We rent out automation by the week to machine shops. They need a compact six-axis industrial robot arm to load lathes and mills, move parts and present them for inspection. Our units are bolted down by strangers, crashed by beginners, splashed with coolant and sent on. An arm must survive being driven into the end of any axis at full load and speed. It must hold its pose when power fails, and have no outside cables to snag. Our depot should be able to change what wears in the drives without opening a joint.

The control cabinet is a separate purchase and connects by one plug. Tools need 24 V with two inputs and two outputs, on two four-pin M8 sockets near the tool. We expect to buy 200 arms a year.

| Need | Target or limit |
|---|---|
| Payload | 7 kg, its centre up to 80 mm beyond the tool face |
| Reach, shoulder axis to tool face | 610 mm, to the nearest 10 |
| Repeatability | ±0.05 mm |
| Base rotation | at least 300° in all; a loaded half turn within 2 s |
| Tool rotation | at least ±270° |
| Mass, for a two-person lift | 45 kg at most |
| Fixed base, without plug | within 300 × 350 mm |
| Forearm and wrist | pass a 180 mm wide door gap |
| Protection | IP54 |
| Supply from cabinet | 48 V for motion, 24 V for the rest, 350 W |
| Pedestal | four M8 at 204 × 100 mm, two 6 mm pins 204 mm apart |
| Tool face | ISO 9409-1-50-4-M6 |
| Works cost | 9,000 euros at most |

---

**What the load asks of each axis**

1. I size for the stretched arm. The load's centre is then 609 + 80 = 689 mm from axis 2, so 7 kg asks 7 × 9.81 × 0.689 = 47 N m. The arm's own weight adds about 51 N m, an estimate until the links are weighed. With the wrist bent square, the load lies 68 + 80 = 148 mm from axes 4 and 5: 10.2 N m. The wrist itself nearly balances about axis 5.

| Axis | Static need, N m | Rated / peak, N m | Brake at the output, N m |
|---|---|---|---|
| 1 | none | 105 / 190 | 3 × 50 = 150 |
| 2 | 98 | 130 / 240 | 3 × 100 = 300 |
| 3 | about 42 | 47 / 88 | 2 × 50 = 100 |
| 4 | 10.2 | 11.5 / 15 | 0.7 × 24.7 = 17 |
| 5 | 10.2 | 12 / 15 | 0.7 × 27 = 19 |
| 6 | none if the load is centred | 6 / 8.4 | 0.5 × 25 = 12.5 |

**Drives that fit the price**

2. Servomotors with strain-wave gears would be light and free of play, but six sets would take much of 9,000 euros. I choose 48 V steppers with planetary gearboxes, each with a spring-applied brake, so the pose holds when power fails.

3. Planetary gears have play. Five arc minutes at 609 mm is 0.9 mm, against ±0.05 mm. Every axis therefore gets a magnetic encoder on its output. Axis 1 reads 19 bits, or 2.5 arc seconds.

4. Axis 1 has a 2:1 belt and a 25:1 gearbox. Its 190°/s already means 1,580 rpm at the motor. At 100:1 it would be 3,170 rpm, where a stepper has little torque left. Axis 2 lifts the arm and turns slower, so it gets 100:1.

**Links as forks, belts on one side and cables on the other**

5. An overhung joint has fewer pieces, but the gearbox must then take all the tilt, and its solid output leaves the cables no way through. I use forks. On axes 2 and 3 a gearbox carries one side. A 35 × 55 ball bearing on a hollow trunnion carries the other, and the harness passes through it. The gearbox locates the link endwise and the bearing's outer ring floats.

6. The upper arm is 280 mm. From the elbow to the tool face is √(47² + 326²) = 329 mm. Together they reach 609 mm.

7. Motor 1 stands behind its gearbox. In line below it, motor and brake would raise the gearbox's output by about 60 mm. The base becomes 238 mm wide and 301 mm deep, inlet included. The axis 1 gearbox runs on taper rollers rated for 360 N m of tilt, against 98 N m static.

8. The door gap decides the forearm. Gearmotor 5 with its brake is 122 mm long. Hung outside the fork, it would reach at least 165 mm to one side alone. I lay it across the forearm behind the fork, with a belt to the wrist. Over its covers the forearm is 156.5 mm wide.

**A wrist with cables through it**

9. A gearmotor in line with axis 4 would block the cables. A 37:15 spur pair moves it aside and leaves a hollow shaft, with a 14.4 mm way inside its liner. One crossed roller bearing carries the forearm. Load and forearm put about 33 N m on the 35 mm shaft with its 16 mm bore, which is 8 MPa.

10. At peak torque the teeth push with 15 / 0.0185 = 810 N. A small bracket holds a second bearing beyond the pinion, which takes two thirds of that off the gearmotor's own bearings. The motor plate slides until the teeth have no play.

11. The steel-cord belt of axis 5 pulls 15 / 0.0358 = 420 N at peak torque and 530 N under the brake. Its nine meshing teeth bear about 630 N.

12. Axis 6 is a coaxial gearmotor. No cable crosses it, as the tool sockets sit on the wrist lid, so it can turn ±300°. The cabinet must store which turn it is on.

**Surviving beginners**

13. Axes 1 to 5 end on polyurethane buffers. Axis 1 turns 346°, plus 1.5° at each end, which leaves 11°, or 15 mm at the stop's radius. A 70 mm buffer can't fit there. A steel slider between two buffers in the base solves it: 29 J at 120 N/mm is a 22 mm stroke. Axes 4 and 5 aren't solved: at full speed the load alone, at 1.58 and 1.21 m/s, brings 8.7 and 5.2 J. That squeezes their 14 and 12 mm buffers by 9.5 and 8.6 mm, so both need larger ones, and room for them, before release.

14. The harness runs inside and is tied on both sides of each joint that it crosses, with slack between. Round axis 1 it rolls in a loop of two hoses. Its cables have no connectors between their end plugs, so fewer contacts can fail, but replacing it means stripping the arm.

15. Lip seals close axes 1, 4 and 6 and the gearbox side of axes 2 and 3. Sealed bearings close the other side of those two, and axis 5. Covers seat on their cheeks and squeeze 3 mm foam to 2.2 mm.

**Making 200 a year**

- Links, lids, motor plates, brackets and clamp rings: aluminium 6061-T6, milled. Die-casting tools for so many shapes don't pay at this volume. Tools must reach every hollow, so the upper arm's cable side is a separate piece. Base housing and turntable are turned first.
- Rear box: A356, sand-cast, because it is a deep thin shell.
- Six oval covers, belt guard and hose shelf: PA12, laser-sintered without tools.
- Trunnions, axis 4 shaft, drive hub and tool flange: 42CrMo4, turned. Stop sliders and the elbow's stop dog: the same steel, milled.
- Axis 4 gear and pinion: 16MnCr5, hobbed and case-hardened.
- Gaskets and shims: laser-cut.
- Bought: motors, brakes, gearboxes, belts, bearings, seals, scale rings, stop pins, buffers, sockets and a 51-pin inlet, of which 46 pins are used.

**Assembly**

1. Build turntable, gearbox 1 and shoulder block as a turret, lower it into the base, and screw the gearbox on from below.
2. Fit read head, motor 1 and its belt, and tension it. Then add foot plate, rear box and rear panel.
3. Fit the shoulder's belt cheek with motor 2.
4. Put the elbow in the upper arm's fork and close it with the cable side. Bolt the arm to the belt cheek and close the shoulder with the cable cheek.
5. Pick the encoder shims, then fit the encoders of axes 2 and 3 and their belts.
6. Add the axis 4 nose, elbow cap and lid. Build the forearm with the wrist in it and push it onto the axis 4 hub.
7. The harness was laid link by link, and tied in each part that closed over it. Now tie it under the covers. Tension the other belts, fit the covers, and test earth, brakes and stops.

**Check against the brief**

| Target | Verdict |
|---|---|
| Payload | met at rest on every axis, by the estimated link weights and with only about a tenth to spare on axes 3 and 4; torque at speed to be tested |
| Reach | met, 609 mm against 610 mm |
| Repeatability | to be tested; play remains inside the encoder loop, and on axis 1 no weight takes up its 0.9 mm: the joint must get a drag brake, unless friction is worked out to hold it |
| Base rotation | met, 346° against 300° |
| Half turn in 2 s | to be tested; 180/190 = 0.95 s plus ramps |
| Tool rotation | met, ±300° against ±270° |
| Mass | 38 kg budgeted; link estimates add up to about 40 kg; to be weighed |
| Fixed base | met, 238 × 301 mm within 300 × 350 mm |
| Door gap | met, 156.5 mm against 180 mm |
| IP54 | to be tested; the rear box's EPDM tape swells in oily coolant and must become nitrile foam |
| 48 V and 24 V, 350 W | voltages met; power to be tested |
| Pedestal, tool face, M8 sockets, one plug | met: 204 × 100 mm with pins 204 mm apart, ISO 9409-1-50-4-M6, two four-pin sockets, one inlet |
| No outside cables | met |
| Holds without power | met at rest by the brake torques above; stopping from full speed to be tested |
| Driven into its ends | axes 1 to 5 to be tested; by the sum above, 4 and 5 miss until their buffers grow; axis 6 has no end inside the arm |
| Wear parts without opening a joint | missed in part |
| Works cost | not costed, which must be done before release; steppers, planetary gears and nearly toolless processes serve it |

Belts 2, 3 and 5 come off under covers; belt 1 needs the foot plate and rear box off. Brake 1 comes out with the rear box off, and brake 5, like its gearmotor, under the forearm's covers. Brake 3 comes out through a hatch, and brake 4 behind the elbow cap. Brake 6 comes out through a 44 mm opening in the wrist's rear wall, with the wrist bent square and the brake's leads unplugged under the wrist lid. A sealed lid closes the opening; without it the wrist nose would have to come off. Brake 2 needs its joint opened, so there the need is missed. Before release it must get a hatch through shoulder block and cable cheek, with cable guide and harness tie on its lid, which the model doesn't have. How stiff the cheek stays round an opening for the 58 mm brake has to be worked out, and whether the harness swings clear of that hatch must be tried. Gearboxes 1 to 3 carry their joints and the harness runs through them; gearmotors 4 and 6 come out only with the elbow's or wrist's nose off. May the depot open a joint to change these or the harness? Until the buyer answers, this stays open.

With belt 2 or 3 off, or its brake out, nothing holds the arm up. The first arms come with a stand, to which the depot straps the forearm beforehand: a bought post of adjustable height, bolted down in front of the arm and not in the model yet. With the tool off and the arm stretched level, its own 51 N m puts 51 / 0.4 = 128 N on a strap 400 mm from axis 2; the post is to bear 500 N. The axis 2 buffer gives 5.4° and the links would meet at about 7°, so its hardness matters. The upper arm reaches its lowest position only with the forearm raised.

design.py (build123d, millimetres) builds the pieces and their assembly, and ends with product, the parts list, where each made piece names the folder of its shop programs. Its other words: bodies: what moves as one, the first standing still; joins: how the copies of a body hold; joints: a tree, each at 0 in the pose drawn; couples: gears, screws, belts and cables; cables: drawn only; order: each copy with the way it comes from, and how far; show: about six seconds of the product at work; stands: false if it is held, hung or bolted down; mounted: what a wall, door or bench holds; yearly: how many are made in a year; spec: the ratings, loads, sizes and flows of such a product; drives: what moves each axis; tools: tool points with their payload; tolerances: datums, sizes and fits that matter, by piece. Part 1 of 6:

FILE: design.py
"""Compact six-axis industrial arm: 610 mm reach, 7 kg payload, steppers with planetary gearboxes, encoders on the outputs.

Every link is drawn in its own frame: x across the arm, -y forward, z up. Belts run under the covers on the -x side, cables on the +x side.
"""

import math
from functools import cache
from typing import NamedTuple

from build123d import *


# ---------------------------------------------------------------- axes
SHOULDER_Z = 350  # mounting face to axis 2
UPPER_ARM = 280  # axis 2 to axis 3
ELBOW_OFFSET = 47  # axis 3 to axis 4
FOREARM = 258  # axis 3 to axis 5, along axis 4
HAND = 68  # axis 5 to the flange face
LEAN, DROOP = 16, 14
RANGES = {1: (-173, 173), 2: (-64, 115), 3: (-176, 41), 4: (-172, 172), 5: (-142, 142), 6: (-300, 300)}  # from upper arm upright, forearm level
STANDS_AT = {1: 0, 2: -LEAN, 3: LEAN + DROOP, 4: 0, 5: 0, 6: 0}

# ---------------------------------------------------------------- fits, threads and pins
PLAY = 0.04  # on the diameter of a spigot, taken off the shaft
TIGHT = 0.02  # on the diameter of a press fit
RING_TIGHT, SMALL_TIGHT = 0.01, 0.006  # the same under a pressed ring of a 6907 (k6 on the shaft), and round a miniature bearing
GLUE, SMALL_GLUE = 0.06, 0.02  # on the diameter of a bonded ring or hub, and of the journal for a bonded miniature bearing
NIP = 0.2  # a bearing's ring stands so far proud of its seat, so that its clamp bears on it
POST_SHIM_T = 0.15  # under the rim of the motor post ring; picked at assembly to leave 0.02 to 0.05 of the nip
SHIM_RING_PLAY = 0.1  # on the outside diameter of a shim ring, which is d12
SEAM_GAP, SEAM_BAND = 0.1, 0.04  # under a piece that dowels locate, filled by the joint's sealant, and what its two faces are held to
SEAL_OVERSIZE = 0.3  # on the outside diameter of a lip seal, for a bore of H8; ISO 6194
LIP_GRIP, BASE_LIP_GRIP = 0.2, 0.5  # on the radius of a seal's lip
LEAD_IN, SMALL_LEAD_IN = 0.5, 0.3
PITCH = {2.5: 0.45, 3: 0.5, 4: 0.7, 5: 0.8, 6: 1.0, 8: 1.0}  # M8 x 1 is the thread of the tool sockets
CLEARANCE = {2.5: 2.9, 3: 3.4, 4: 4.5, 5: 5.5, 6: 6.6}
COUNTERBORE = {2.5: 5, 3: 6, 4: 8, 5: 10, 6: 12}
CAP_HEAD = {2.5: 4.5, 3: 5.5, 4: 7, 5: 8.5, 6: 10}  # ISO 4762
SUNK_HEAD = 2.24  # ISO 10642: head over thread diameter
DRILL_POINT = 140
SLOT = (1, 1)  # travel each way in the slots that set a mesh or a gap
TAKE_UP = {1: (1.5, 3), 2: (1.75, 1.75), 3: (2.5, 2.5), 5: (1.5, 1.5)}  # travel of a motor in its slots: in to put its belt on slack, and out to draw it tight
PILOT_PLAY = 0.5  # round a motor's pilot in its slot
STOP_PLAY, SLIDER_PLAY = 0.5, 0.3  # round a stop pin in its groove; in the width of a slider's pocket
STOP_BEYOND = 1.5  # degrees between the end of a range and its stop
KEYS = {8: (3, 1.2, 1.4), 12: (4, 1.5, 1.8), 14: (5, 2, 2.3)}  # DIN 6885, by shaft: width, height above the shaft, depth in the hub
BARB = 0.35  # on the radius of the acetal bush

# ---------------------------------------------------------------- covers
COVER_WALL, COVER_RIM, BELT_COVER_LOWER = 2.5, 3.2, 2.5
COVER_FILLET = 1.5  # on both edges of its chamfer
GASKET_T, GASKET_GAP, LID_FOOT_R = 1.5, 1, 2.5  # foam under the metal lids: as cut, and as squeezed when a lid stands on the feet round its screws
SPONGE_T, SPONGE_GAP, SPONGE_W = 3, 2.2, 2.6  # foam in a rebate of each cover: as cut, as squeezed by 0.04 N a mm, and its width; the cover's ends keep 0.5 of the squeeze
CHEEK_WALL, COVER_BOSS_R, POCKET_R, BEARING_PAD = 4, 5.4, 5, 38
COVER_SEAT = 5  # from the cheek to the seat of a cover screw
COVER_DISC_H = 1  # the raised disc over a joint
GUIDE_R, GUIDE_T, GUIDE_H, GUIDE_PITCH = 11, 5.5, 24.5, 26  # the bridge over the harness, which takes the two screws in a cover's face
GUIDE_POSTS, GUIDE_POST_R, GUIDE_RECESS = ((49, -14), (49, 14)), 4.5, 9
TIE_W, TIE_T, TIE_FOOT, TIE_SCREW_AT = 3.6, 1, 3, 6.5  # cable ties with a screw foot
HARNESS_LOOP, ELBOW_LOOP, LEAD_LOOP, LEAD_TIE_AT = (20, 6.4), (20, 5.6), (7, 3.4), (60, 27)  # width and height inside a tie; along and across a cheek
RIB_T, RIB_ENDS, RIB_GAP = 3, (45, 25), 0.5  # inside the belt's loop, from the centres of the cover's ends


class Oval(NamedTuple):
    """A cheek and its cover: two round ends (y, z, radius), the levels of the cheek's face and of the cover's, and the cover's chamfer and screws."""

    first: tuple
    second: tuple
    face: float
    top: float
    chamfer: float
    screws: tuple  # (along the centre line from the first end, to each side of it)
    guide: float  # along the centre line to the first screw of the cable guide


SHOULDER_OVAL = Oval((0, SHOULDER_Z, 57), (17.5, 242, 49), 78, 95, 9, ((14.5, 52), (108, 45.2)), 64)
UPPER_OVAL = Oval((0, UPPER_ARM, 44.5), (0, 112, 44.5), 76, 90, 7, ((24, 40.8), (143.5, 40.8)), 0)
FORE_OVAL = Oval((0, 0, 44.5), (121, 0, 44.5), 66, 79, 8, ((19, 40.8), (103, 40.8)), 43)


# ---------------------------------------------------------------- bought drive parts
class Motor(NamedTuple):
    """A stepper with its brake; pilot, shaft and holes of a gearmotor are its gearbox's."""

    frame: float
    length: float
    corner: float
    pilot: float
    shaft: float
    shaft_length: float
    key: float  # length
    holes: float  # side of the square of tapped holes
    screw: float
    rotor: float
    brake: float  # diameter
    brake_length: float
    gearbox: float = 0  # length


class Ring(NamedTuple):
    bore: float
    outside: float
    width: float


class Belt(NamedTuple):
    """A toothed belt and the grooves of its pulleys, from the pulley's rim."""

    width: float
    back: float
    pitch_line: float
    depth: float
    root: float  # width
    flank: float = 0  # degrees; a groove without them is round


MOTOR_86 = Motor(86, 76, 6, 73, 14, 30, 22, 69.6, 5, 52, 58, 30)  # NEMA 34
MOTOR_60 = Motor(60, 65, 6, 36, 8, 32, 14, 47.14, 4, 36, 50, 24)  # NEMA 24
MOTOR_4 = Motor(42, 60, 4, 22, 8, 20, 0, 24, 3, 23, 37, 20, 28)  # NEMA 17
MOTOR_5 = MOTOR_4._replace(pilot=26, shaft=12, shaft_length=22, key=16, gearbox=42)  # its gearbox has the heavy output bearings for a belt
MOTOR_6 = MOTOR_5._replace(length=40, shaft_length=20, key=14, brake_length=16, gearbox=38)
MOTORS = {1: MOTOR_86, 2: MOTOR_86, 3: MOTOR_60, 4: MOTOR_4, 5: MOTOR_5, 6: MOTOR_6}
MOTOR_PILOT_H, MOTOR_END, AIR_GAP, RUN, TAIL_D, TAIL_L, FLAT = 2, 13, 0.3, 0.04, 6, 10, 0.5
PINION_SHOULDER_R, PINION_SHOULDER, PINION_FLAT = 5, 4, 1  # on the shaft of gearmotor 4
ARM_BEARING = Ring(35, 55, 10)  # 6907-2RS C3; on axes 2 and 3 the gearbox locates the link, and the outer ring floats
BEARING_SHIM = Ring(45, 55, 0.3)  # DIN 988, behind the belt side's outer ring of axis 5; picked at assembly from 0.1 to 1, to take up the end play and spring the fork by 0.1 to 0.15
ROLLER_BEARING = Ring(35, 60, 10)  # crossed roller RB 3510
PINION_BEARING = Ring(8, 16, 5)  # 688-2Z
NOSE_SEAL, ELBOW_SEAL, DRUM_SEAL, BASE_SEAL = Ring(42, 52, 4), Ring(64, 74, 5), Ring(95, 105, 5), Ring(175, 185, 5)
BIG_GEARBOX_R, BIG_OUTPUT_R, BIG_PILOT_R, BIG_CASE_CIRCLE, BIG_OUTPUT_CIRCLE = 47.5, 31.5, 30, 40, 25  # size 090, axes 1 and 2; the output is ISO 9409-1-50
SMALL_GEARBOX_R, SMALL_OUTPUT_R, SMALL_PILOT_R, SMALL_CASE_CIRCLE, SMALL_OUTPUT_CIRCLE = 32, 20, 20, 27, 15.75  # size 064, axis 3; ISO 9409-1-31.5
BIG_GEARBOX_L, BIG_RECESS = 67.5, (15.75, 5)  # from the face that it is bolted by to its output; radius and depth of the output's recess
GEARBOX_PILOT_H, OUTPUT_H, OUTPUT_DEPTH, INPUT_D, INPUT_SHOULDER = 3, 6, 20, 14, 9.5
BELT_PITCH, HTD_5M = 5, Belt(15, 1.7, 0.57, 2.15, 3.2)  # before the gearboxes of axes 1 to 3
AT5, AT5_ROUNDS = Belt(16, 1.5, 0.61, 1.1, 2.7, 25), (0.4, 0.6)  # behind gearbox 5: nine teeth in mesh bear 630 N, the peak torque pulls 420 and the brake 530; radii at root and tip
MOTOR_TEETH, INPUT_TEETH, DRIVE_TEETH, WRIST_TEETH = 20, 40, 20, 45
PULLEY_W, PULLEY_RECESS, DRIVE_PULLEY_W, WRIST_PULLEY_W, PULLEY_RIM, SET_SCREW_AT = 19, 6, 18, 17, 2.5, 7
GEARBOX_RATIO = {1: 25, 2: 50, 3: 25, 4: 10, 5: 12, 6: 25}

# ---------------------------------------------------------------- output encoders; levels count from the outer face of the joint's bearing
ENCODER_FLOOR, BOARD_T, CHIP_H, CHIP_GAP, SCALE_H, SCALE_T = 3.4, 1.6, 0.9, 0.4, 9.5, 2.4
SHIM_T = round(SCALE_H - SCALE_T - CHIP_GAP - CHIP_H - BOARD_T - ENCODER_FLOOR, 1)  # under the board; picked at assembly from 0.2 to 1.5, to set the gap
SCALE_R, SCALE_HUB_R, SCALE_CIRCLE, SCALE_NIP = 28, 20.5, 14.5, 0.4  # a trunnion ends so far short of its scale ring's flange, or of its pulley's floor
HEAD_INNER_R, HEAD_OUTER_R, HEAD_HALF, HEAD_HOLES = 21.2, 37, 18, ((29.5, 14), (29.5, -14))
HEAD_CHIP_R, HEAD_PLUGS = 24.28, ((32.2, 5), (32.2, -5.5))  # midway between the tracks of 64 and 63 pole pairs; the chain's way in, of six pins, and its way out, of seven
CLAMP_R, CLAMP_BORE_R, CLAMP_CIRCLE = 37, 26.5, 33.5
TRUNNION_R, TRUNNION_T, TRUNNION_BORE_R, TRUNNION_CIRCLE, TRUNNION_COLLAR = 29, 4, 11, 24.5, 2
WRIST_TRUNNION_R, WRIST_TRUNNION_T, WRIST_TRUNNION_CIRCLE, WRIST_TRUNNION_COLLAR = 25, 5, 21, 4
COLLAR_SHOULDER_R, BEARING_LIP_R = 19.5, 25.5
ARM_LINER, WRIST_LINER, LINER_FLANGE = Ring(20, 22, 27), Ring(20, 22, 30), (2.5, 1)  # flanged polymer bushes in the hollow trunnions

# ---------------------------------------------------------------- base
FOOT_T, FOOT_X, FOOT_Y, FOOT_CORNER, FOOT_BULGE = 10, 119, 62, 12, 98
FOOT_POCKET = (76, 5)  # radius and depth
FOOT_HOLE_X, FOOT_HOLE_Y, FOOT_HOLE_D, FOOT_DOWEL_D = 102, 50, 9, 6  # for four M8 bolts and two dowels
COLLAR_R, TUBE_R, COLLAR_LOW, COLLAR_HIGH, COLLAR_SLOPE, BASE_TOP = 95.5, 90, 25, 144, 6, 158
BASE_BORE_R, DECK_LOW, DECK_HIGH, LOOP_ROOM_R, LEDGE_Z, SEAL_LEDGE = 82, 52, 62, 72, 151, 3
WINDOW_HALF, WINDOW_FLOOR, WINDOW_TOP, BELT_WINDOW_HALF = 46, 74, 136, 50  # the flat in front of the axis 1 motor
HARNESS_WINDOW, BRACKET_WINDOW_HALF = (56, 40, 106), 22  # right side, front and top
LOOP_R, LOOP_TURN, TABLE_TIE_ANGLE = 59.7, -105, -12  # the harness rolls round the axis 1 gearbox in a loop
HOSE_D, HOSE_LOOP, TIE_POCKET_R = 10, (20.6, 10), 13  # the two hoses that carry it there, and their ties
SHELF_R, SHELF_Z, SHELF_T, SHELF_ENDS, SHELF_RAMP = 49, 135.5, 3, (-25, 122), (8, 2)  # the shelf under the loop's upper run, where its turn never comes
SHELF_EARS, EAR_CIRCLE, EAR_R, EAR_T, EAR_WEB, PRINT_PLAY = (-12, 50, 112), 79, 5.5, 3.5, 3.5, 0.3
FOOT_CIRCLE, PLATE_1_T, PLATE_1_FRONT, PLATE_1_REAR, PLATE_1_HOLES, MOTOR_1_Y, PULLEY_1_Z = 88, 6, 38, 172, ((34, 46), (28, 62)), 126.5, 45
GUARD_FRONT, GUARD_R, GUARD_LOW, GUARD_WALL, GUARD_EAR, GUARD_EAR_T = (74, 30), 23, 18, 2, (34, 79), 3
TABLE_LOW, TABLE_TOP = 159, 172.5
TABLE_SKIRT_Z, TABLE_HUB_R, TABLE_WELL_R, TABLE_FLOOR_T, TABLE_HOLE = 152, 42, 32, 12, (42, 71, 2, 29)
BASE_SCALE, BASE_SCALE_Z, READ_GAP = Ring(68, 80, 4), 132, 0.3
READ_HEAD, READ_HEAD_T, READ_HEAD_HOLES, READ_PLUG = (32.5, 58, 19), 3.2, ((14, 49), (-14, 49)), (54, 5)  # inner radius, reach and half width; y and height of its socket
BRACKET_T, BRACKET_HALF, BRACKET_LOW, BRACKET_SCREW_AT = 4, 39, 110, (33, 117)
OUTPUT_1_Z, BRACKET_TOP = DECK_HIGH + BIG_GEARBOX_L, BASE_SCALE_Z - READ_GAP - READ_HEAD_T
BOX_HALF, BOX_LOW, BOX_TOP, BOX_FRONT, BOX_REAR, BOX_CHAMFER, BOX_KINK = 80.5, 1, 169, 50, 171, (2, 12), 116
BOX_GAP = 3  # between a face that stays as cast and its neighbour
BOX_WALL, BOX_DRAFT, BOX_FLAT, BOX_FLANGE, BOX_WINDOW = 4, 1, 70, 5, (65.5, 9, 160, 10)  # the window's half width, sill, top and radius
BOX_SCREW_Y, BOX_SCREW_Z = 55, (43, 85, 127)
BOX_RIB, BOX_LAND, FOAM_T, FOAM_SQUEEZE, FOAM_WINDOW = 11, 161, 8, 2.2, (66, 155)
PANEL_T, PANEL_RIM, PANEL_CHAMFER, PANEL_SCREW_X, PANEL_BOSS_R = 6, 1.5, 1, 73, 4
PANEL_REAR = BOX_REAR + PANEL_T
INLET_Z, INLET_FLANGE, INLET_CUTOUT, INLET_HOLES, INLET_H, INLET_DEPTH = 28, (93, 43.4), (65, 35), (83, 32), 26, 10  # Han 10 B bulkhead housing
DISTRIBUTOR_AT, DISTRIBUTOR_SIZE, DISTRIBUTOR_HOLES, DISTRIBUTOR_Y = (54.3, 103), (20, 92), ((0, 41), (0, -41)), 168
DISTRIBUTOR_PLUGS = (-31, -18, 17)  # feed, encoder 1, encoder chain
EARTH_AT, LUG_L = (-38, 104), 13

# ---------------------------------------------------------------- shoulder
BLOCK_HALF, SADDLE_Z, SADDLE_FRONT, SADDLE_REAR, SADDLE_R, SCOOP = 59.5, 277, -40, 66, 10, 30
SADDLE_BLEND, SADDLE_LAND = 4, 0.8  # each blend ends on a narrow land beside its cheek
FRONT_CONE, REAR_CONE = (6, 88.5, 7), (0, 95.5, 13)  # y of the axis, radius at the turntable, flare
MOTOR_2_AT, MOTOR_2_ROOM, BLOCK_WALL_X = (16.5, 219.5), 45, 50
NOSE_POCKET = (36, -52, 222)
CABLE_SLOT, CABLE_WINDOW = (-9, 42, 240), (-5, 38, 200, 230)
BELT_FLOOR_2, PULLEY_2_X, HEAD_2_ANGLE = -68, -69, -25
STOP_PAD_R = 54  # of the boss behind the stop's groove

# ---------------------------------------------------------------- upper arm
DRUM_R, DRUM_HALF, WAIST_HALF, WAIST_BLEND = 58, 58.5, 39, 25
DRUM_CHAMFER, DRUM_CHAMFER_END = 1.5, 73  # it runs out before the fork
FORK_HALF, FORK_FLOOR, FORK_EDGE_R, FORK_BLEND = 53.5, 133, 10, 5
ARM_SEAM = 46  # the cable side is a piece of its own, so that a mill reaches the cable way inside
OUTPUT_2_X, WEB_2_T, DRUM_ROOM_R, DRUM_CIRCLE = BIG_GEARBOX_L - BLOCK_HALF, 10, 43, 51
MOTOR_3_Z, MOTOR_3_ROOM, PLATE_3_T, PLATE_3_HOLES = 95.7, (63, 67), 6, ((25.5, 12), (25.5, -8), (-25.5, 12), (-25.5, -8))
ARM_FLOOR, PULLEY_3_X, CHANNEL_HALF, CHANNEL_X = 62, -63, 20, (19, 54.5)
HATCH_Z, HATCH_R, HATCH_TOP = 99.5, 27, 128  # the brake of motor 3 comes out here
HEAD_3_ANGLE = -25
DOG_R, DOG_W, DOG_T, DOG_SPREAD = 39.5, 12, 6, 37  # the arched foot of the axis 3 stop dog: radius, width, thickness, and degrees from its lug to each screw
DOG_BLEND, DOG_PLAY = 6, 0.15  # from foot to lug; round the foot in its pocket

# ---------------------------------------------------------------- elbow: origin on axis 3
ELBOW_HALF, ELBOW_R, ELBOW_REAR, BELLY_R, ELBOW_CHAMFER = 49, 46.5, 77.5, 57, (7, 13.5)
ELBOW_BOSS_R, ELBOW_BOSS_X, ELBOW_SEAM = 44, 52.5, -44
NOSE_CONE, NECK_R, NECK_BLEND, NECK_END = ((68, -57), (36, -75)), 36, 6, -81
NOSE_SCREW_AT, CAP_SCREW_AT, PLUG_AT = (30, 33), (33, 31), (-12, 78)
ELBOW_LID_HALF, ELBOW_LID_Y, ELBOW_LID_H, ELBOW_LID_CHAMFER, ELBOW_LID_SCREWS = 31.5, (-52, 62), 10, 7, (27.5, (-20.5, 37))
LID_ARCH, LID_CORNER, LID_ROOF = 75, 9, 2.5
OUTPUT_3_X, WEB_3_T, ELBOW_WELL_R = -4, 8, 21
CHAMBER_HALF, CHAMBER_Z, SLOT_HALF, SLOT_END, CABLE_SHAFT = 44, (37, 72), 23.5, 57, (9, 25, 1, 20, 13)
STOP_WALL_X, CHAMBER_CORNER = 38, 12  # cable way and chamber keep off the stop's groove
ELBOW_POCKET, BUSH_WALL = (26, 8, 40), 0.8
BEARING_4_Y, NOSE_ROOM_R = -66, 37.5
MODULE, PINION_TEETH, GEAR_TEETH, PROFILE_SHIFT, PINION_W, GEAR_W, BACKLASH = 1, 15, 37, 0.3, 10, 9, 0.06
GEAR_CIRCLE, GEAR_SPIGOT_R, GEAR_SPIGOT_H, GEAR_RECESS, GEAR_HEAD_RECESS, SHAFT_BORE_R = 12.75, 9, 3, 5, 3, 8
SPACER_R, SPACER_L, SPACER_FLANGE = 16, 10, 2
PLATE_T, PLATE_4_T, PLATE_4_HOLES, MESH_LIFT = 4, 11, ((37, 17.5), (40, 8)), 3.2  # the drive goes in lifted so far, past the gear
OUTRIGGER_Y, OUTRIGGER_R, OUTRIGGER_LEG, OUTRIGGER_LEG_R = (-53.5, -47.5), 9.5, (17.5, 25.5), 5.5  # the bracket of the pinion's outer bearing
HUB_HALF, HUB_HIGH, HUB_CORNER, HUB_Y, HUB_SLOT, HUB_LEAD_IN = 33, 22, 8, (-106, -83), 16, 1
PINION_Z = MODULE * (PINION_TEETH + GEAR_TEETH) / 2
ELBOW_TOP, NOSE_STEP_Z = ELBOW_OFFSET + ELBOW_R, ELBOW_OFFSET - ELBOW_R - SEAM_GAP

# ---------------------------------------------------------------- forearm: origin on axis 5
FORE_FORK_HALF, FORE_FORK_FLOOR, FORE_FORK_R, FORE_FORK_CHAMFER, FORE_BLOCK_HALF, FORE_END = 43.5, 101, 6, 1.5, 56, 176
FORE_CONE, FACET_START, FACET_SLOPE = ((37, 176), (72, 164)), 131, 18
TOP_SCREW_X, TOP_SCREW_Y, CORNER_SCREW_Y = 22.5, 165, 157.5
MOTOR_5_Y, MOTOR_5_ROOM, FORE_ROOM, FORE_LEDGE = 127.2, 23.5, (104.5, 150, 37.5), -40
BELT_FLOOR_5, PULLEY_5_X, PLATE_5_HOLES = -50, -56, (11, 29.5)
HEAD_5_ANGLE, PULLEY_CIRCLE, PULLEY_SPIGOT = 60, 11, 4

# ---------------------------------------------------------------- wrist: origin on axis 5
WRIST_HALF, WRIST_HIGH, WRIST_CHAMFER, WRIST_REAR, WRIST_SEAM = 41, 43, 6, 74, -36
WRIST_CONE, WRIST_SCREW_AT = ((56, -41.5), (35, -59)), (27, 36)
WRIST_LID_HALF, WRIST_LID_Y, WRIST_LID_H, WRIST_LID_CHAMFER, WRIST_LID_SCREWS = 30.5, (-41, 70), 9, 6, (26.5, (-6, 52))
REAR_HATCH_R, REAR_LID_HALF, REAR_LID_CORNER, REAR_LID_T, REAR_LID_SCREW_AT = 22, 34, 7, 3, 28  # the brake of axis 6 comes out here, with room for its leads
SOCKET_X, SOCKET_Y, SOCKET_H, SOCKET_DEPTH = 13.5, -27, 8.5, 7  # two M8 tool sockets, IEC 61076-2-104
BEARING_6_Y, PLATE_6_Y, WRIST_ROOM, WRIST_ROOM_END, WRIST_SLOT, WRIST_BAY = -43, -24, 24, 71.5, (22, 64), (31, 14, 28, 15)
PLATE_6_HALF, POST_CIRCLE, POST_R, PLATE_6_ROOM, WRIST_TIE_Y = 27, 33, 3.5, -17, 9
HUB_6_T, HUB_6_SPIGOT, HUB_6_DOWEL, HUB_6_KEYWAY = 4, (10.5, 19), 14, 13.5
TOOL_BOARD_AT, TOOL_BOARD_SIZE, TOOL_BOARD_HOLES, TOOL_BOARD_Z = (0, 24), (38, 60), ((14, 22), (-14, -22), (14, -22), (-14, 22)), WRIST_HIGH + GASKET_GAP
TOOL_PLUG_X, TOOL_PLUG_Y = 6, 26  # the plugs of the two sockets
FLANGE_R, FLANGE_T, FLANGE_CIRCLE, FLANGE_RECESS = 31.5, 8, 25, (15.75, 6.2)  # ISO 9409-1-50-4-M6
FLANGE_BACK, FLANGE_SKIN = (29.5, 9.7), 0.8  # radius of the boss that closes its screw holes, and how far its back lies from the flange face

# ---------------------------------------------------------------- frames, as it stands
BASE = Location()
UPPER = Pos(0, 0, SHOULDER_Z) * Rot(-LEAN, 0, 0)
ELBOW = UPPER * Pos(0, 0, UPPER_ARM) * Rot(LEAN + DROOP, 0, 0)
NECK = ELBOW * Pos(0, 0, ELBOW_OFFSET)
FORE = NECK * Pos(0, -FOREARM, 0)


# ================================================================ sketches and features
PLANES = {"x": Plane.YZ, "y": Plane.XZ, "z": Plane.XY}
WAYS = {"x": Vector(1, 0, 0), "y": Vector(0, 1, 0), "z": Vector(0, 0, 1)}
ADD, CUT, KEEP = Mode.ADD, Mode.SUBTRACT, Mode.INTERSECT
FAR = 450
DRILLED = []  # the holes of the piece that was built last, for its programs


def tan(degrees):
    return math.tan(math.radians(degrees))


def polar(radius, degrees, centre=(0, 0)):
    return (centre[0] + radius * math.cos(math.radians(degrees)), centre[1] + radius * math.sin(math.radians(degrees)))


def circle_of(radius, count, start=0, centre=(0, 0)):
    return [polar(radius, start + 360 * k / count, centre) for k in range(count)]


def corners_of(u, v, centre=(0, 0)):
    return [(centre[0] + a * u, centre[1] + b * v) for a, b in ((1, 1), (-1, 1), (-1, -1), (1, -1))]


def shifted(points, centre, degrees=0):
    return [polar(math.hypot(*p), math.degrees(math.atan2(p[1], p[0])) + degrees, centre) for p in points]


def spot(axis, level, at=(0, 0)):
    """The point at a level along an axis; at holds the other two coordinates, in the order x, y, z."""
    return PLANES[axis].from_local_coords(at) + WAYS[axis] * level


def on(axis, level, at=(0, 0), side=1, turn=0):
    """The place of a part whose own z points along an axis, to that side."""
    return Plane(spot(axis, level, at), PLANES[axis].from_local_coords(polar(1, turn)), WAYS[axis] * side).location


def disc(radius, centre=(0, 0)):
    with BuildSketch() as sketch:
        with Locations(centre):
            Circle(radius)
    return sketch.sketch


def rect(u0, u1, v0, v1, radius=0):
    with BuildSketch() as sketch:
        with Locations(((u0 + u1) / 2, (v0 + v1) / 2)):
            RectangleRounded(abs(u1 - u0), abs(v1 - v0), radius) if radius else Rectangle(abs(u1 - u0), abs(v1 - v0))
    return sketch.sketch


def centred(width, height, centre=(0, 0), radius=0):
    return rect(centre[0] - width / 2, centre[0] + width / 2, centre[1] - height / 2, centre[1] + height / 2, radius)


def outline(*points):
    with BuildSketch() as sketch:
        with BuildLine():
            Polyline(*points, close=True)
        make_face()
    return sketch.sketch


def octagon(half_u, half_v, corner, centre=(0, 0)):
    quarter = [(half_u, half_v - corner), (half_u - corner, half_v)]
    return outline(*[(centre[0] + a * u, centre[1] + b * v) for a, b in ((1, 1), (-1, 1), (-1, -1), (1, -1)) for u, v in quarter[:: a * b]])


def wrap(*circles):
    """What a string round these circles (u, v, radius; anticlockwise; radius 0 for a corner) encloses."""
    pairs = list(zip(circles, circles[1:] + circles[:1]))
    normals = [math.degrees(math.atan2(b[1] - a[1], b[0] - a[0]) - math.acos((a[2] - b[2]) / math.dist(a[:2], b[:2]))) for a, b in pairs]
    with BuildSketch() as sketch:
        with BuildLine():
            for (a, b), here, then in zip(pairs, normals, normals[1:] + normals[:1]):
                Line(polar(a[2], here, a), polar(b[2], here, b))
                if b[2]:
                    ThreePointArc(*(polar(b[2], here + (then - here) % 360 * f, b) for f in (0, 0.5, 1)))
        make_face()
    return sketch.sketch


def blended(shape, inside=0, outside=0):
    """The sketch with its sharp inside and outside corners rounded."""
    face = shape.faces()[0]
    for radius, convex in ((inside, False), (outside, True)):
        chosen = []
        for vertex in face.vertices() if radius else []:
            p = Vector(vertex)
            away = [e.tangent_at(end) * way for e in face.edges() for end, way in ((0, 1), (1, -1)) if (e.position_at(end) - p).length < 1e-4]
            if (middle := away[0] + away[1]).length > 0.05 and face.is_inside(p + middle.normalized() * 0.05) == convex:
                chosen.append(vertex)
        face = face.fillet_2d(radius, chosen) if chosen else face
    return Sketch([face])


def slot(centre, degrees, travel, radius):
    """The room for a round that slides back and forth along a heading."""
    back, forth = travel
    return wrap((*polar(-back, degrees, centre), radius), (*polar(forth, degrees, centre), radius))


def arc_slot(radius, first, last, width, centre=(0, 0)):
    with BuildSketch() as sketch:
        with BuildLine(mode=Mode.PRIVATE) as path:
            CenterArc(centre, radius, first, last - first)
        SlotArc(path.edges()[0], width)
    return sketch.sketch


def key_section(shaft, in_hub=False, play=0):
    """A shaft's key, or the keyway in its hub, on the side away from the set screw."""
    width, height, depth = KEYS[shaft]
    return rect(1 - shaft / 2, -shaft / 2 - (depth if in_hub else height), -(width + play) / 2, (width + play) / 2)


def groove(belt, play=0):
    """A pulley's groove, or with play a belt's tooth; the pulley's rim lies at 0 on the first axis."""
    half, root = belt.root / 2 - play, play - belt.depth
    if not belt.flank:
        return wrap((root + half, 0, half), (half, 0, half))
    mouth = half + (half - root) * tan(belt.flank)
    return outline((root, half), (root, -half), (half, -mouth), (half, mouth))


def toothed(teeth, belt=HTD_5M):
    """A pulley's section."""
    radius = pulley_radius(teeth, belt)
    section = disc(radius) - [place * groove(belt) for place in PolarLocations(radius, teeth).local_locations]
    return blended(section, *AT5_ROUNDS) if belt.flank else section


def pulley_radius(teeth, belt=HTD_5M):
    return teeth * BELT_PITCH / (2 * math.pi) - belt.pitch_line


def flatted(d, flat):
    """A round with one flat, which lies so far along the first axis."""
    return disc(d / 2) & rect(-FAR, flat, -FAR, FAR)


def gear_tip(teeth, shift):
    return MODULE * (teeth / 2 + 1 + shift)


def involute(teeth, shift):
    """A spur gear's section, 20 degrees, with a tooth on its first axis."""
    pitch, tip = MODULE * teeth / 2, gear_tip(teeth, shift)
    base, root = pitch * math.cos(math.radians(20)), tip - 2.25 * MODULE

    def half(radius):
        roll, thickness = math.acos(min(base / radius, 1)), MODULE * (math.pi / 2 + 2 * shift * tan(20)) - BACKLASH / 2
        return math.degrees(thickness / (2 * pitch) + tan(20) - math.radians(20) - math.tan(roll) + roll)

    flank = [max(base, root), (max(base, root) + tip) / 2, tip]
    with BuildSketch() as sketch:
        with BuildLine():
            for k in range(teeth):
                middle, step = 360 * k / teeth, 360 / teeth
                for side in (-1, 1):
                    ThreePointArc(*(polar(r, middle + side * half(r)) for r in flank))
                    if base > root + 0.1:
                        Line(polar(root, middle + side * half(base)), polar(base, middle + side * half(base)))
                ThreePointArc(*(polar(tip, middle + side * half(tip)) for side in (-1, 0, 1)))
                low = root if base > root + 0.1 else flank[0]
                ThreePointArc(polar(low, middle + half(flank[0])), polar(root, middle + step / 2), polar(low, middle + step - half(flank[0])))
        make_face()
    return sketch.sketch


def slab(axis, start, end, sketch, mode=ADD):
    """Extrudes a sketch between two levels of an axis."""
    low, high = sorted((start, end))
    return extrude(Pos(WAYS[axis] * low) * (PLANES[axis] * sketch), amount=high - low, dir=WAYS[axis], mode=mode)


def turned(axis, profile, centre=(0, 0), mode=ADD, arc=360, start=0):
    """Revolves a profile, a sketch or a list of (radius, level), about a line along an axis."""
    out = PLANES[axis].from_local_coords(polar(1, start))
    sketch = outline(*profile) if isinstance(profile, list) else profile
    return revolve(Plane(spot(axis, 0, centre), out, out.cross(WAYS[axis])) * sketch, Axis(spot(axis, 0, centre), WAYS[axis]), arc, mode=mode)


def seat(axis, mouth, floor, radius, centre=(0, 0)):
    """A round seat with a lead-in at its mouth."""
    way = math.copysign(LEAD_IN, floor - mouth)
    turned(axis, [(0, mouth), (radius + LEAD_IN, mouth), (radius, mouth + way), (radius, floor), (0, floor)], centre, CUT)


class Hole(NamedTuple):
    at: Vector
    way: Vector  # into the piece
    d: float
    depth: float
    through: bool = False
    thread: float = 0  # nominal diameter
    thread_depth: float = 0
    reamed: bool = False
    counterbore: tuple = ()  # diameter, depth
    countersink: float = 0
    flat: bool = False  # its floor


def drill(*holes):
    tools = []
    for hole in holes:
        r = hole.d / 2
        section = [(r, hole.depth), (0, hole.depth + (0 if hole.through or hole.flat else r / tan(DRILL_POINT / 2)))]
        if hole.thread:
            section = [(hole.thread / 2, 0), (hole.thread / 2, hole.thread_depth), *([(0, hole.depth)] if hole.through else [(r, hole.thread_depth), *section])]
        elif hole.counterbore:
            wide, deep = hole.counterbore
            head = [(hole.countersink / 2, deep), (r, deep + hole.countersink / 2 - r)] if hole.countersink else [(r, deep)]
            section = [(wide / 2, 0), *([] if wide == hole.countersink else [(wide / 2, deep)]), *head, *section]
        else:
            section = [*([(hole.countersink / 2, 0), (r, hole.countersink / 2 - r)] if hole.countersink else [(r, 0)]), *section]
        across = Plane(hole.at, z_dir=hole.way).x_dir
        tools.append(Solid.revolve((Plane(hole.at, across, across.cross(hole.way)) * outline((0, 0), *section)).faces()[0], 360, Axis(hole.at, hole.way)))
    add(tools, mode=CUT)
    DRILLED.extend(holes)


def thread_hole(at, way, size, engaged, through=0):
    """A tapped hole for a screw that enters it so far; through: the wall, if it is tapped right through."""
    depth = round(engaged + 1.5 * PITCH[size] + 0.3, 1)
    return Hole(at, way, size - PITCH[size], through or round(depth + 1.5 * PITCH[size] + 0.5, 1), bool(through), size, through or depth)


def holes(axis, mouth, end, points, d, through=True, reamed=False):
    way = WAYS[axis] * math.copysign(1, end - mouth)
    drill(*(Hole(spot(axis, mouth, p), way, d, abs(end - mouth), through, reamed=reamed) for p in points))


class Screws(NamedTuple):
    """A set of screws along an axis: the level that the heads bear on, the side that they are driven from, and how much they clamp."""

    axis: str
    level: float
    side: int
    points: list
    size: float
    length: float
    grip: float
    sunk: bool = False
    button: bool = False

    @property
    def name(self):
        return f"{'ISO10642' if self.sunk else 'ISO7380' if self.button else 'ISO4762'} M{self.size:g}x{self.length:g}"

    def places(self, *frames):
        return [frame * on(self.axis, self.level, p, self.side) for frame in frames for p in self.points]

    def mirrored(self):
        return self._replace(level=-self.level, side=-self.side)

    def clear(self, recess=0, wall=0, wide=0):
        """Their holes in the piece that they clamp, with the heads recessed so far."""
        sink = SUNK_HEAD * self.size if self.sunk else 0
        bore = (wide or COUNTERBORE[self.size], recess) if recess else ()
        way = WAYS[self.axis] * -self.side
        drill(*(Hole(spot(self.axis, self.level, p) - way * recess, way, CLEARANCE[self.size], (wall or self.grip) + recess, True, counterbore=bore, countersink=sink) for p in self.points))

    def slots(self, degrees, travel=SLOT):
        """Slots in the piece that they clamp, along a heading."""
        for p in self.points:
            slab(self.axis, self.level, self.level - self.side * self.grip, slot(p, degrees, travel, CLEARANCE[self.size] / 2), CUT)

    def tap(self, through=0):
        """Their threads in the piece that they hold."""
        way = WAYS[self.axis] * -self.side
        drill(*(thread_hole(spot(self.axis, self.level, p) + way * self.grip, way, self.size, self.length - self.grip, through) for p in self.points))


class Dowels(NamedTuple):
    """Pins across a joint face at a level of an axis, half in each piece."""

    axis: str
    level: float
    points: list
    d: float
    length: float

    @property
    def name(self):
        return f"ISO2338 {self.d:g}x{self.length:g}"

    def places(self, *frames):
        return [frame * on(self.axis, self.level - self.length / 2, p) for frame in frames for p in self.points]

    def mirrored(self):
        return self._replace(level=-self.level)

    def ream(self, side, through=0, tight=False):
        holes(self.axis, self.level, self.level + side * (through or self.length / 2 + 1.5), self.points, self.d + (-TIGHT if tight else PLAY), bool(through), reamed=True)


class Stop(NamedTuple):
    """An end stop: a hardened pin, pressed into a face of one link, runs in an arc groove of the other and meets a buffer at each end.

    Where the range leaves no room for them there, the pin is the lug of a slider that lies in a pocket between the two buffers.
    Where a pressed pin would stand too close to a bearing's seat, it is the lug of a dog that is screwed into a pocket.
    """

    axis: str
    face: float
    side: int  # where the pin stands out
    radius: float
    angle: float
    d: float
    length: float
    seat: float
    ends: tuple  # of the pin's way along the groove
    buffer: tuple  # length, width, thickness
    centre: tuple = (0, 0)  # of the groove
    pivot: tuple = (0, 0)  # the same, in the pin's link
    slider: float = 0  # length
    shore: str = "95 Shore A"

    @property
    def place(self):
        if self.slider:
            return on(self.axis, self.face, side=self.side, turn=self.angle)
        return on(self.axis, self.face - self.side * self.seat, polar(self.radius, self.angle, self.pivot), self.side)

    @property
    def floor(self):
        return self.face + self.side * (self.length - self.seat + STOP_PLAY)

    def degrees(self, length):
        return math.degrees(length / self.radius)

    def buffer_angles(self):
        if self.slider:
            return [self.angle + way * self.degrees((self.slider + self.buffer[0]) / 2) for way in (-1, 1)]
        return [self.angle + end + way * (STOP_BEYOND + self.degrees((self.d + self.buffer[0]) / 2)) for end, way in zip(self.ends, (-1, 1))]

    def buffer_places(self, frame):
        level, side = (self.face - self.side * self.seat, self.side) if self.slider else (self.floor, -self.side)
        faces = sorted((level, level + side * self.buffer[2]))  # the second lies the other way up
        return [frame * on(self.axis, face, self.centre, way, angle) for face, way, angle in zip(faces, (1, -1), self.buffer_angles())]

    def channel(self, first, last, width):
        """The room from a buffer at one angle to a buffer at the other."""
        half = self.degrees((self.buffer[0] - width) / 2)
        return arc_slot(self.radius, first - half, last + half, width, self.centre)

    def ream(self):
        holes(self.axis, self.face, self.face - self.side * self.seat, [polar(self.radius, self.angle, self.pivot)], self.d - TIGHT, reamed=True)

    def pocket(self):
        slab(self.axis, self.face, self.face - self.side * self.seat, self.channel(*self.buffer_angles(), self.buffer[1]), CUT)

    def groove(self):
        first, last = (self.angle + end + way * (STOP_BEYOND - self.degrees(STOP_PLAY)) for end, way in zip(self.ends, (-1, 1)))
        width = self.d + 2 * STOP_PLAY
        slab(self.axis, self.face, self.floor, arc_slot(self.radius, first, last, width) if self.slider else self.channel(*self.buffer_angles(), width), CUT)


class Tie(NamedTuple):
    """A cable tie whose foot is screwed to a face; the cables run along its heading."""

    axis: str
    level: float
    side: int
    at: tuple
    heading: float

    @property
    def place(self):
        return on(self.axis, self.level, self.at, self.side, self.heading)


# ================================================================ screws, dowels and stops
def heading_of(oval):
    return math.degrees(math.atan2(oval.second[1] - oval.first[1], oval.second[0] - oval.first[0]))


def along_oval(oval, along, across=0):
    return shifted([(along, across)], oval.first, heading_of(oval))[0]


def cover_screws(oval):
    return Screws("x", oval.face + COVER_SEAT, 1, [along_oval(oval, along, side * across) for along, across in oval.screws for side in (1, -1)], 3, 10, COVER_SEAT)


def guide_screws(oval):
    return Screws("x", oval.top, 1, [along_oval(oval, oval.guide + k * GUIDE_PITCH) for k in (0, 1)], 4, 8, COVER_WALL, sunk=True)


def cable_floor(oval):
    return oval.top - COVER_WALL - GUIDE_H


def post_screws(oval):
    return Screws("x", oval.top - COVER_WALL - GUIDE_RECESS, 1, [along_oval(oval, oval.guide + u, v) for u, v in GUIDE_POSTS], 3, 20, GUIDE_H - GUIDE_RECESS)


def cheek_tie(oval, along, across=0):
    return Tie("x", cable_floor(oval), 1, along_oval(oval, along, across), heading_of(oval))


def tie_screws(*ties):
    """The screws of the ties on one face."""
    axis, level, side = ties[0][:3]
    return Screws(axis, level + side * TIE_FOOT, side, [polar(TIE_SCREW_AT, tie.heading, tie.at) for tie in ties], 3, 8, TIE_FOOT, sunk=True)


def head_screws(axis, bearing_face, centre=(0, 0), degrees=0):
    return Screws(axis, bearing_face + ENCODER_FLOOR + SHIM_T + BOARD_T, 1, shifted(HEAD_HOLES, centre, degrees), 2.5, 6, SHIM_T + BOARD_T)


def lid_screws(top, screws):
    return Screws("z", top + 3, 1, [(side * screws[0], y) for y in screws[1] for side in (1, -1)], 3, 8, 3)


def brake_screws(motor):
    return Screws("z", motor.brake_length - 3, 1, circle_of(motor.brake / 2 - 4, 3, 90), 2.5 if motor.gearbox else 3, {30: 35, 24: 25, 20: 20, 16: 20}[motor.brake_length], motor.brake_length - 3)


AXIS_2, AXIS_3, AXIS_4 = (0, SHOULDER_Z), (0, UPPER_ARM), (0, ELBOW_OFFSET)
BEARING_2_X, BEARING_3_X = (face + TRUNNION_COLLAR + ARM_BEARING.width for face in (DRUM_HALF, ELBOW_BOSS_X))
BEARING_5_X = WRIST_HALF + WRIST_TRUNNION_COLLAR + ARM_BEARING.width
LIP_5_X = {1: BEARING_5_X - ARM_BEARING.width, -1: ARM_BEARING.width + BEARING_SHIM.width - BEARING_5_X}  # the floors of its two seats, by side
SPACER_Y, HUB_6_Y = BEARING_4_Y + SCALE_H, BEARING_6_Y + SCALE_H
SEAL_6_Y = FLANGE_BACK[1] - HAND + 1
GEAR_Y, MOTOR_4_Y, PLATE_1_Z = SPACER_Y + SPACER_L, ELBOW_SEAM + PLATE_4_T, DECK_LOW - PLATE_1_T
BELT_2_HEADING = math.degrees(math.atan2(MOTOR_2_AT[1] - SHOULDER_Z, MOTOR_2_AT[0]))
MOTOR_2_HOLES = corners_of(MOTOR_86.holes / 2, MOTOR_86.holes / 2, MOTOR_2_AT)

FOOT_SCREWS = Screws("z", 0, -1, circle_of(FOOT_CIRCLE, 8, 90)[1:], 6, 20, FOOT_T, sunk=True)
FOOT_DOWELS = Dowels("z", FOOT_T, [polar(FOOT_CIRCLE, a) for a in (22.5, 202.5)], 5, 10)
GEARBOX_1_SCREWS = Screws("z", DECK_LOW, -1, circle_of(BIG_CASE_CIRCLE, 8), 5, 20, DECK_HIGH - DECK_LOW, sunk=True)
OUTPUT_1_SCREWS = Screws("z", OUTPUT_1_Z + TABLE_FLOOR_T, 1, circle_of(BIG_OUTPUT_CIRCLE, 8, 22.5), 6, 20, TABLE_FLOOR_T)
PLATE_1_SCREWS = Screws("z", PLATE_1_Z, -1, [(side * x, y) for x, y in PLATE_1_HOLES for side in (1, -1)], 5, 16, PLATE_1_T, sunk=True)
MOTOR_1_SCREWS = Screws("z", PLATE_1_Z, -1, corners_of(MOTOR_86.holes / 2, MOTOR_86.holes / 2, (0, MOTOR_1_Y)), 5, 16, PLATE_1_T)

GUARD_SCREWS = Screws("z", PLATE_1_Z - GUARD_EAR_T, -1, corners_of(*GUARD_EAR)[:2], 3, 8, GUARD_EAR_T)
EARTH_SCREW = Screws("z", PLATE_1_Z - 1, -1, [EARTH_AT], 4, 6, 1)
READ_HEAD_SCREWS = Screws("z", BRACKET_TOP + READ_HEAD_T, 1, list(READ_HEAD_HOLES), 2.5, 6, READ_HEAD_T)
BRACKET_SCREWS = Screws("y", WINDOW_FLOOR + BRACKET_T, 1, corners_of(*BRACKET_SCREW_AT)[:2], 4, 12, BRACKET_T, button=True)  # low heads, so that motor 1 can slide in
SHELF_SCREWS = Screws("z", LEDGE_Z - 0.5, 1, [polar(EAR_CIRCLE, angle) for angle in SHELF_EARS], 3, 10, EAR_T, sunk=True)
BOX_SCREWS = Screws("x", BOX_HALF - 1, 1, [(BOX_SCREW_Y, z) for z in BOX_SCREW_Z], 4, 16, BOX_HALF - 1 - BOX_FLAT, button=True)
PANEL_SCREWS = Screws("y", PANEL_REAR, 1, [(side * PANEL_SCREW_X, z) for side in (1, -1) for z in BOX_SCREW_Z], 4, 16, PANEL_T, button=True)
INLET_SCREWS = Screws("y", PANEL_REAR + 4, 1, corners_of(INLET_HOLES[0] / 2, INLET_HOLES[1] / 2, (0, INLET_Z)), 4, 8, 4)
DISTRIBUTOR_SCREWS = Screws("y", DISTRIBUTOR_Y - BOARD_T, -1, shifted(DISTRIBUTOR_HOLES, DISTRIBUTOR_AT), 3, 6, BOARD_T)
BLOCK_SCREWS = Screws("z", TABLE_TOP - 7, -1, [(side * x, y) for x, y in ((46, -48), (18, -64), (39, 68), (14, 73)) for side in (1, -1)], 6, 20, 7)
BLOCK_DOWELS = Dowels("z", TABLE_TOP, [(-35, -62), (28, 79)], 5, 10)
CHEEK_SCREWS = Screws("x", SHOULDER_OVAL.face - 5.5, 1, [(-44.5, 242), (-34.5, 200.5)], 5, 25, SHOULDER_OVAL.face - 5.5 - BLOCK_HALF)
ROOF_SCREWS = Screws("x", -BELT_FLOOR_2, 1, [(y, 270.5) for y in (-22, 10, 42)], 5, 20, -BELT_FLOOR_2 - BLOCK_HALF, sunk=True)
CHEEK_FOOT_SCREWS = CHEEK_SCREWS._replace(points=MOTOR_2_HOLES[2:], length=20)
CHEEK_DOWELS = Dowels("x", BLOCK_HALF, [(-39, 221), (69, 228)], 5, 10)
MOTOR_2_SCREWS = Screws("x", BELT_FLOOR_2, -1, MOTOR_2_HOLES[:2], 5, 16, -BELT_FLOOR_2 - BLOCK_HALF)
MOTOR_2_FOOT_SCREWS = CHEEK_FOOT_SCREWS.mirrored()
GEARBOX_2_SCREWS = MOTOR_2_SCREWS._replace(points=circle_of(BIG_CASE_CIRCLE, 8, BELT_2_HEADING, AXIS_2), sunk=True)
HEAD_2_SCREWS = head_screws("x", BEARING_2_X, AXIS_2, HEAD_2_ANGLE)
OUTPUT_2_SCREWS = Screws("x", OUTPUT_2_X + WEB_2_T, 1, circle_of(BIG_OUTPUT_CIRCLE, 8, BELT_2_HEADING + LEAN + 22.5), 6, 20, WEB_2_T)
DRUM_SCREWS = Screws("x", DRUM_HALF - 5.5, 1, circle_of(DRUM_CIRCLE, 6), 5, 16, DRUM_HALF - 5.5 - ARM_SEAM)
CROSSPIECE_SCREWS = Screws("x", cable_floor(UPPER_OVAL), 1, corners_of(36.5, 7.5, (0, 117.5)), 4, 25, cable_floor(UPPER_OVAL) - ARM_SEAM)
ARM_DOWELS = Dowels("x", ARM_SEAM, [(0, -DRUM_CIRCLE), (31, 55)], 5, 10)
TRUNNION_SCREWS = Screws("z", 0, 1, circle_of(TRUNNION_CIRCLE, 6), 3, 10, TRUNNION_T, sunk=True)
SCALE_SCREWS = Screws("z", SCALE_H, 1, circle_of(SCALE_CIRCLE, 3), 3, 8, SCALE_T + SCALE_NIP, sunk=True)
MOTOR_3_SCREWS = Screws("z", PLATE_3_T, 1, corners_of(MOTOR_60.holes / 2, MOTOR_60.holes / 2), 4, 12, PLATE_3_T, sunk=True)
PLATE_3_SCREWS = Screws("x", -ARM_FLOOR, -1, shifted(PLATE_3_HOLES, (0, MOTOR_3_Z)), 4, 14, ARM_FLOOR - FORK_HALF)
GEARBOX_3_SCREWS = Screws("x", -ARM_FLOOR + 4.2, -1, circle_of(SMALL_CASE_CIRCLE, 8, 0, AXIS_3), 4, 12, ARM_FLOOR - 4.2 - FORK_HALF)
INPUT_SCREW = Screws("z", PULLEY_W - PULLEY_RECESS + 2, 1, [(0, 0)], 5, 12, 2.5)
HEAD_3_SCREWS = head_screws("x", BEARING_3_X, AXIS_3, HEAD_3_ANGLE)
OUTPUT_3_SCREWS = Screws("x", OUTPUT_3_X + WEB_3_T, 1, circle_of(SMALL_OUTPUT_CIRCLE, 8, 22.5 - STANDS_AT[3]), 5, 16, WEB_3_T)
NOSE_SCREWS = Screws("y", -61, -1, corners_of(*NOSE_SCREW_AT), 5, 25, ELBOW_SEAM + 61)
NOSE_DOWELS = Dowels("y", ELBOW_SEAM, [(41, 31), (-41, -37)], 5, 10)
CAP_SCREWS = Screws("y", ELBOW_REAR + 23, 1, corners_of(*CAP_SCREW_AT, AXIS_4), 4, 30, 23)
ELBOW_LID_SET = lid_screws(ELBOW_TOP, ELBOW_LID_SCREWS)
CLAMP_SCREWS = Screws("z", ENCODER_FLOOR, 1, circle_of(CLAMP_CIRCLE, 6), 3, 10, ENCODER_FLOOR, sunk=True)
CLAMP_HEAD_SCREWS = head_screws("z", 0)._replace(length=5)
GEAR_HOLES = circle_of(GEAR_CIRCLE, 8, 90)  # a dowel and seven screws, 1.5 diameters from the gear's bore and from the roots of its teeth
GEAR_SCREWS = Screws("y", GEAR_Y + GEAR_W - GEAR_HEAD_RECESS, 1, GEAR_HOLES[1:], 2.5, 20, GEAR_W - GEAR_HEAD_RECESS + SPACER_L + NIP)
GEAR_DOWEL = Dowels("y", GEAR_Y - 5, GEAR_HOLES[:1], 2.5, 20)
GEARMOTOR_SCREWS = Screws("z", PLATE_T, 1, corners_of(MOTOR_4.holes / 2, MOTOR_4.holes / 2), 3, 10, PLATE_T, sunk=True)
MOTOR_4_SCREWS = GEARMOTOR_SCREWS._replace(level=PLATE_T - 0.5, grip=PLATE_T - 0.5)
PLATE_4_SCREWS = Screws("y", MOTOR_4_Y, 1, [(side * x, z) for x, z in PLATE_4_HOLES for side in (1, -1)], 4, 20, PLATE_4_T)
OUTRIGGER_SCREWS = Screws("y", OUTRIGGER_Y[0] + 4.2, -1, corners_of(*OUTRIGGER_LEG)[:2], 4, 12, ELBOW_SEAM - OUTRIGGER_Y[0] - 4.2)
HUB_SCREWS = Screws("z", FORE_OVAL.first[2] - 5.2, 1, [(side * TOP_SCREW_X, TOP_SCREW_Y) for side in (1, -1)], 5, 25, FORE_OVAL.first[2] - 5.2 - HUB_HIGH)
HUB_DOWEL = Dowels("z", FORE_OVAL.first[2] - 15, [(0, TOP_SCREW_Y)], 5, 30)
CORNER_SCREW = Screws("z", 0, 1, [(0, 0)], 4, 35, 0, sunk=True)
PLATE_5_SCREWS = Screws("x", BELT_FLOOR_5 - PLATE_T, -1, corners_of(*PLATE_5_HOLES, (MOTOR_5_Y, 0)), 4, 12, PLATE_T)
HEAD_5_SCREWS = head_screws("x", BEARING_5_X, (0, 0), HEAD_5_ANGLE)
WRIST_TRUNNION_SCREWS = Screws("z", -3, 1, circle_of(WRIST_TRUNNION_CIRCLE, 6, 30), 3, 8, WRIST_TRUNNION_T - 3)
PULLEY_SCREWS = Screws("x", PULLEY_5_X - 11, -1, circle_of(PULLEY_CIRCLE, 6), 4, 16, -PULLEY_5_X + 11 - BEARING_5_X - PULLEY_SPIGOT)
PULLEY_DOWEL = Dowels("x", -BEARING_5_X - PULLEY_SPIGOT, [(0, 14)], 3, 8)
WRIST_NOSE_SCREWS = Screws("y", WRIST_SEAM - 8, -1, corners_of(*WRIST_SCREW_AT), 5, 16, 8)
WRIST_NOSE_DOWELS = Dowels("y", WRIST_SEAM, [(35, -25), (-35, 25)], 5, 10)
PLATE_6_SCREWS = Screws("y", PLATE_6_Y, 1, circle_of(POST_CIRCLE, 4, 45), 3, 10, PLATE_T)
WRIST_LID_SET = lid_screws(WRIST_HIGH, WRIST_LID_SCREWS)
REAR_LID_SET = Screws("y", WRIST_REAR + GASKET_GAP + REAR_LID_T, 1, corners_of(REAR_LID_SCREW_AT, REAR_LID_SCREW_AT), 3, 10, GASKET_GAP + REAR_LID_T, sunk=True)
TOOL_BOARD_SCREWS = Screws("z", TOOL_BOARD_Z - BOARD_T, -1, shifted(TOOL_BOARD_HOLES, TOOL_BOARD_AT), 2.5, 5, BOARD_T)
FLANGE_SCREW = Screws("y", -HAND + FLANGE_RECESS[1], -1, [(0, 0)], 5, 16, HAND - FLANGE_RECESS[1] + HUB_6_Y - HUB_6_SPIGOT[1], sunk=True)
FLANGE_PINS = circle_of(FLANGE_CIRCLE, 2, 135)
HUB_6_DOWELS = Dowels("y", HUB_6_Y, [(HUB_6_DOWEL, 0), (-HUB_6_DOWEL, 0)], 3, 8)
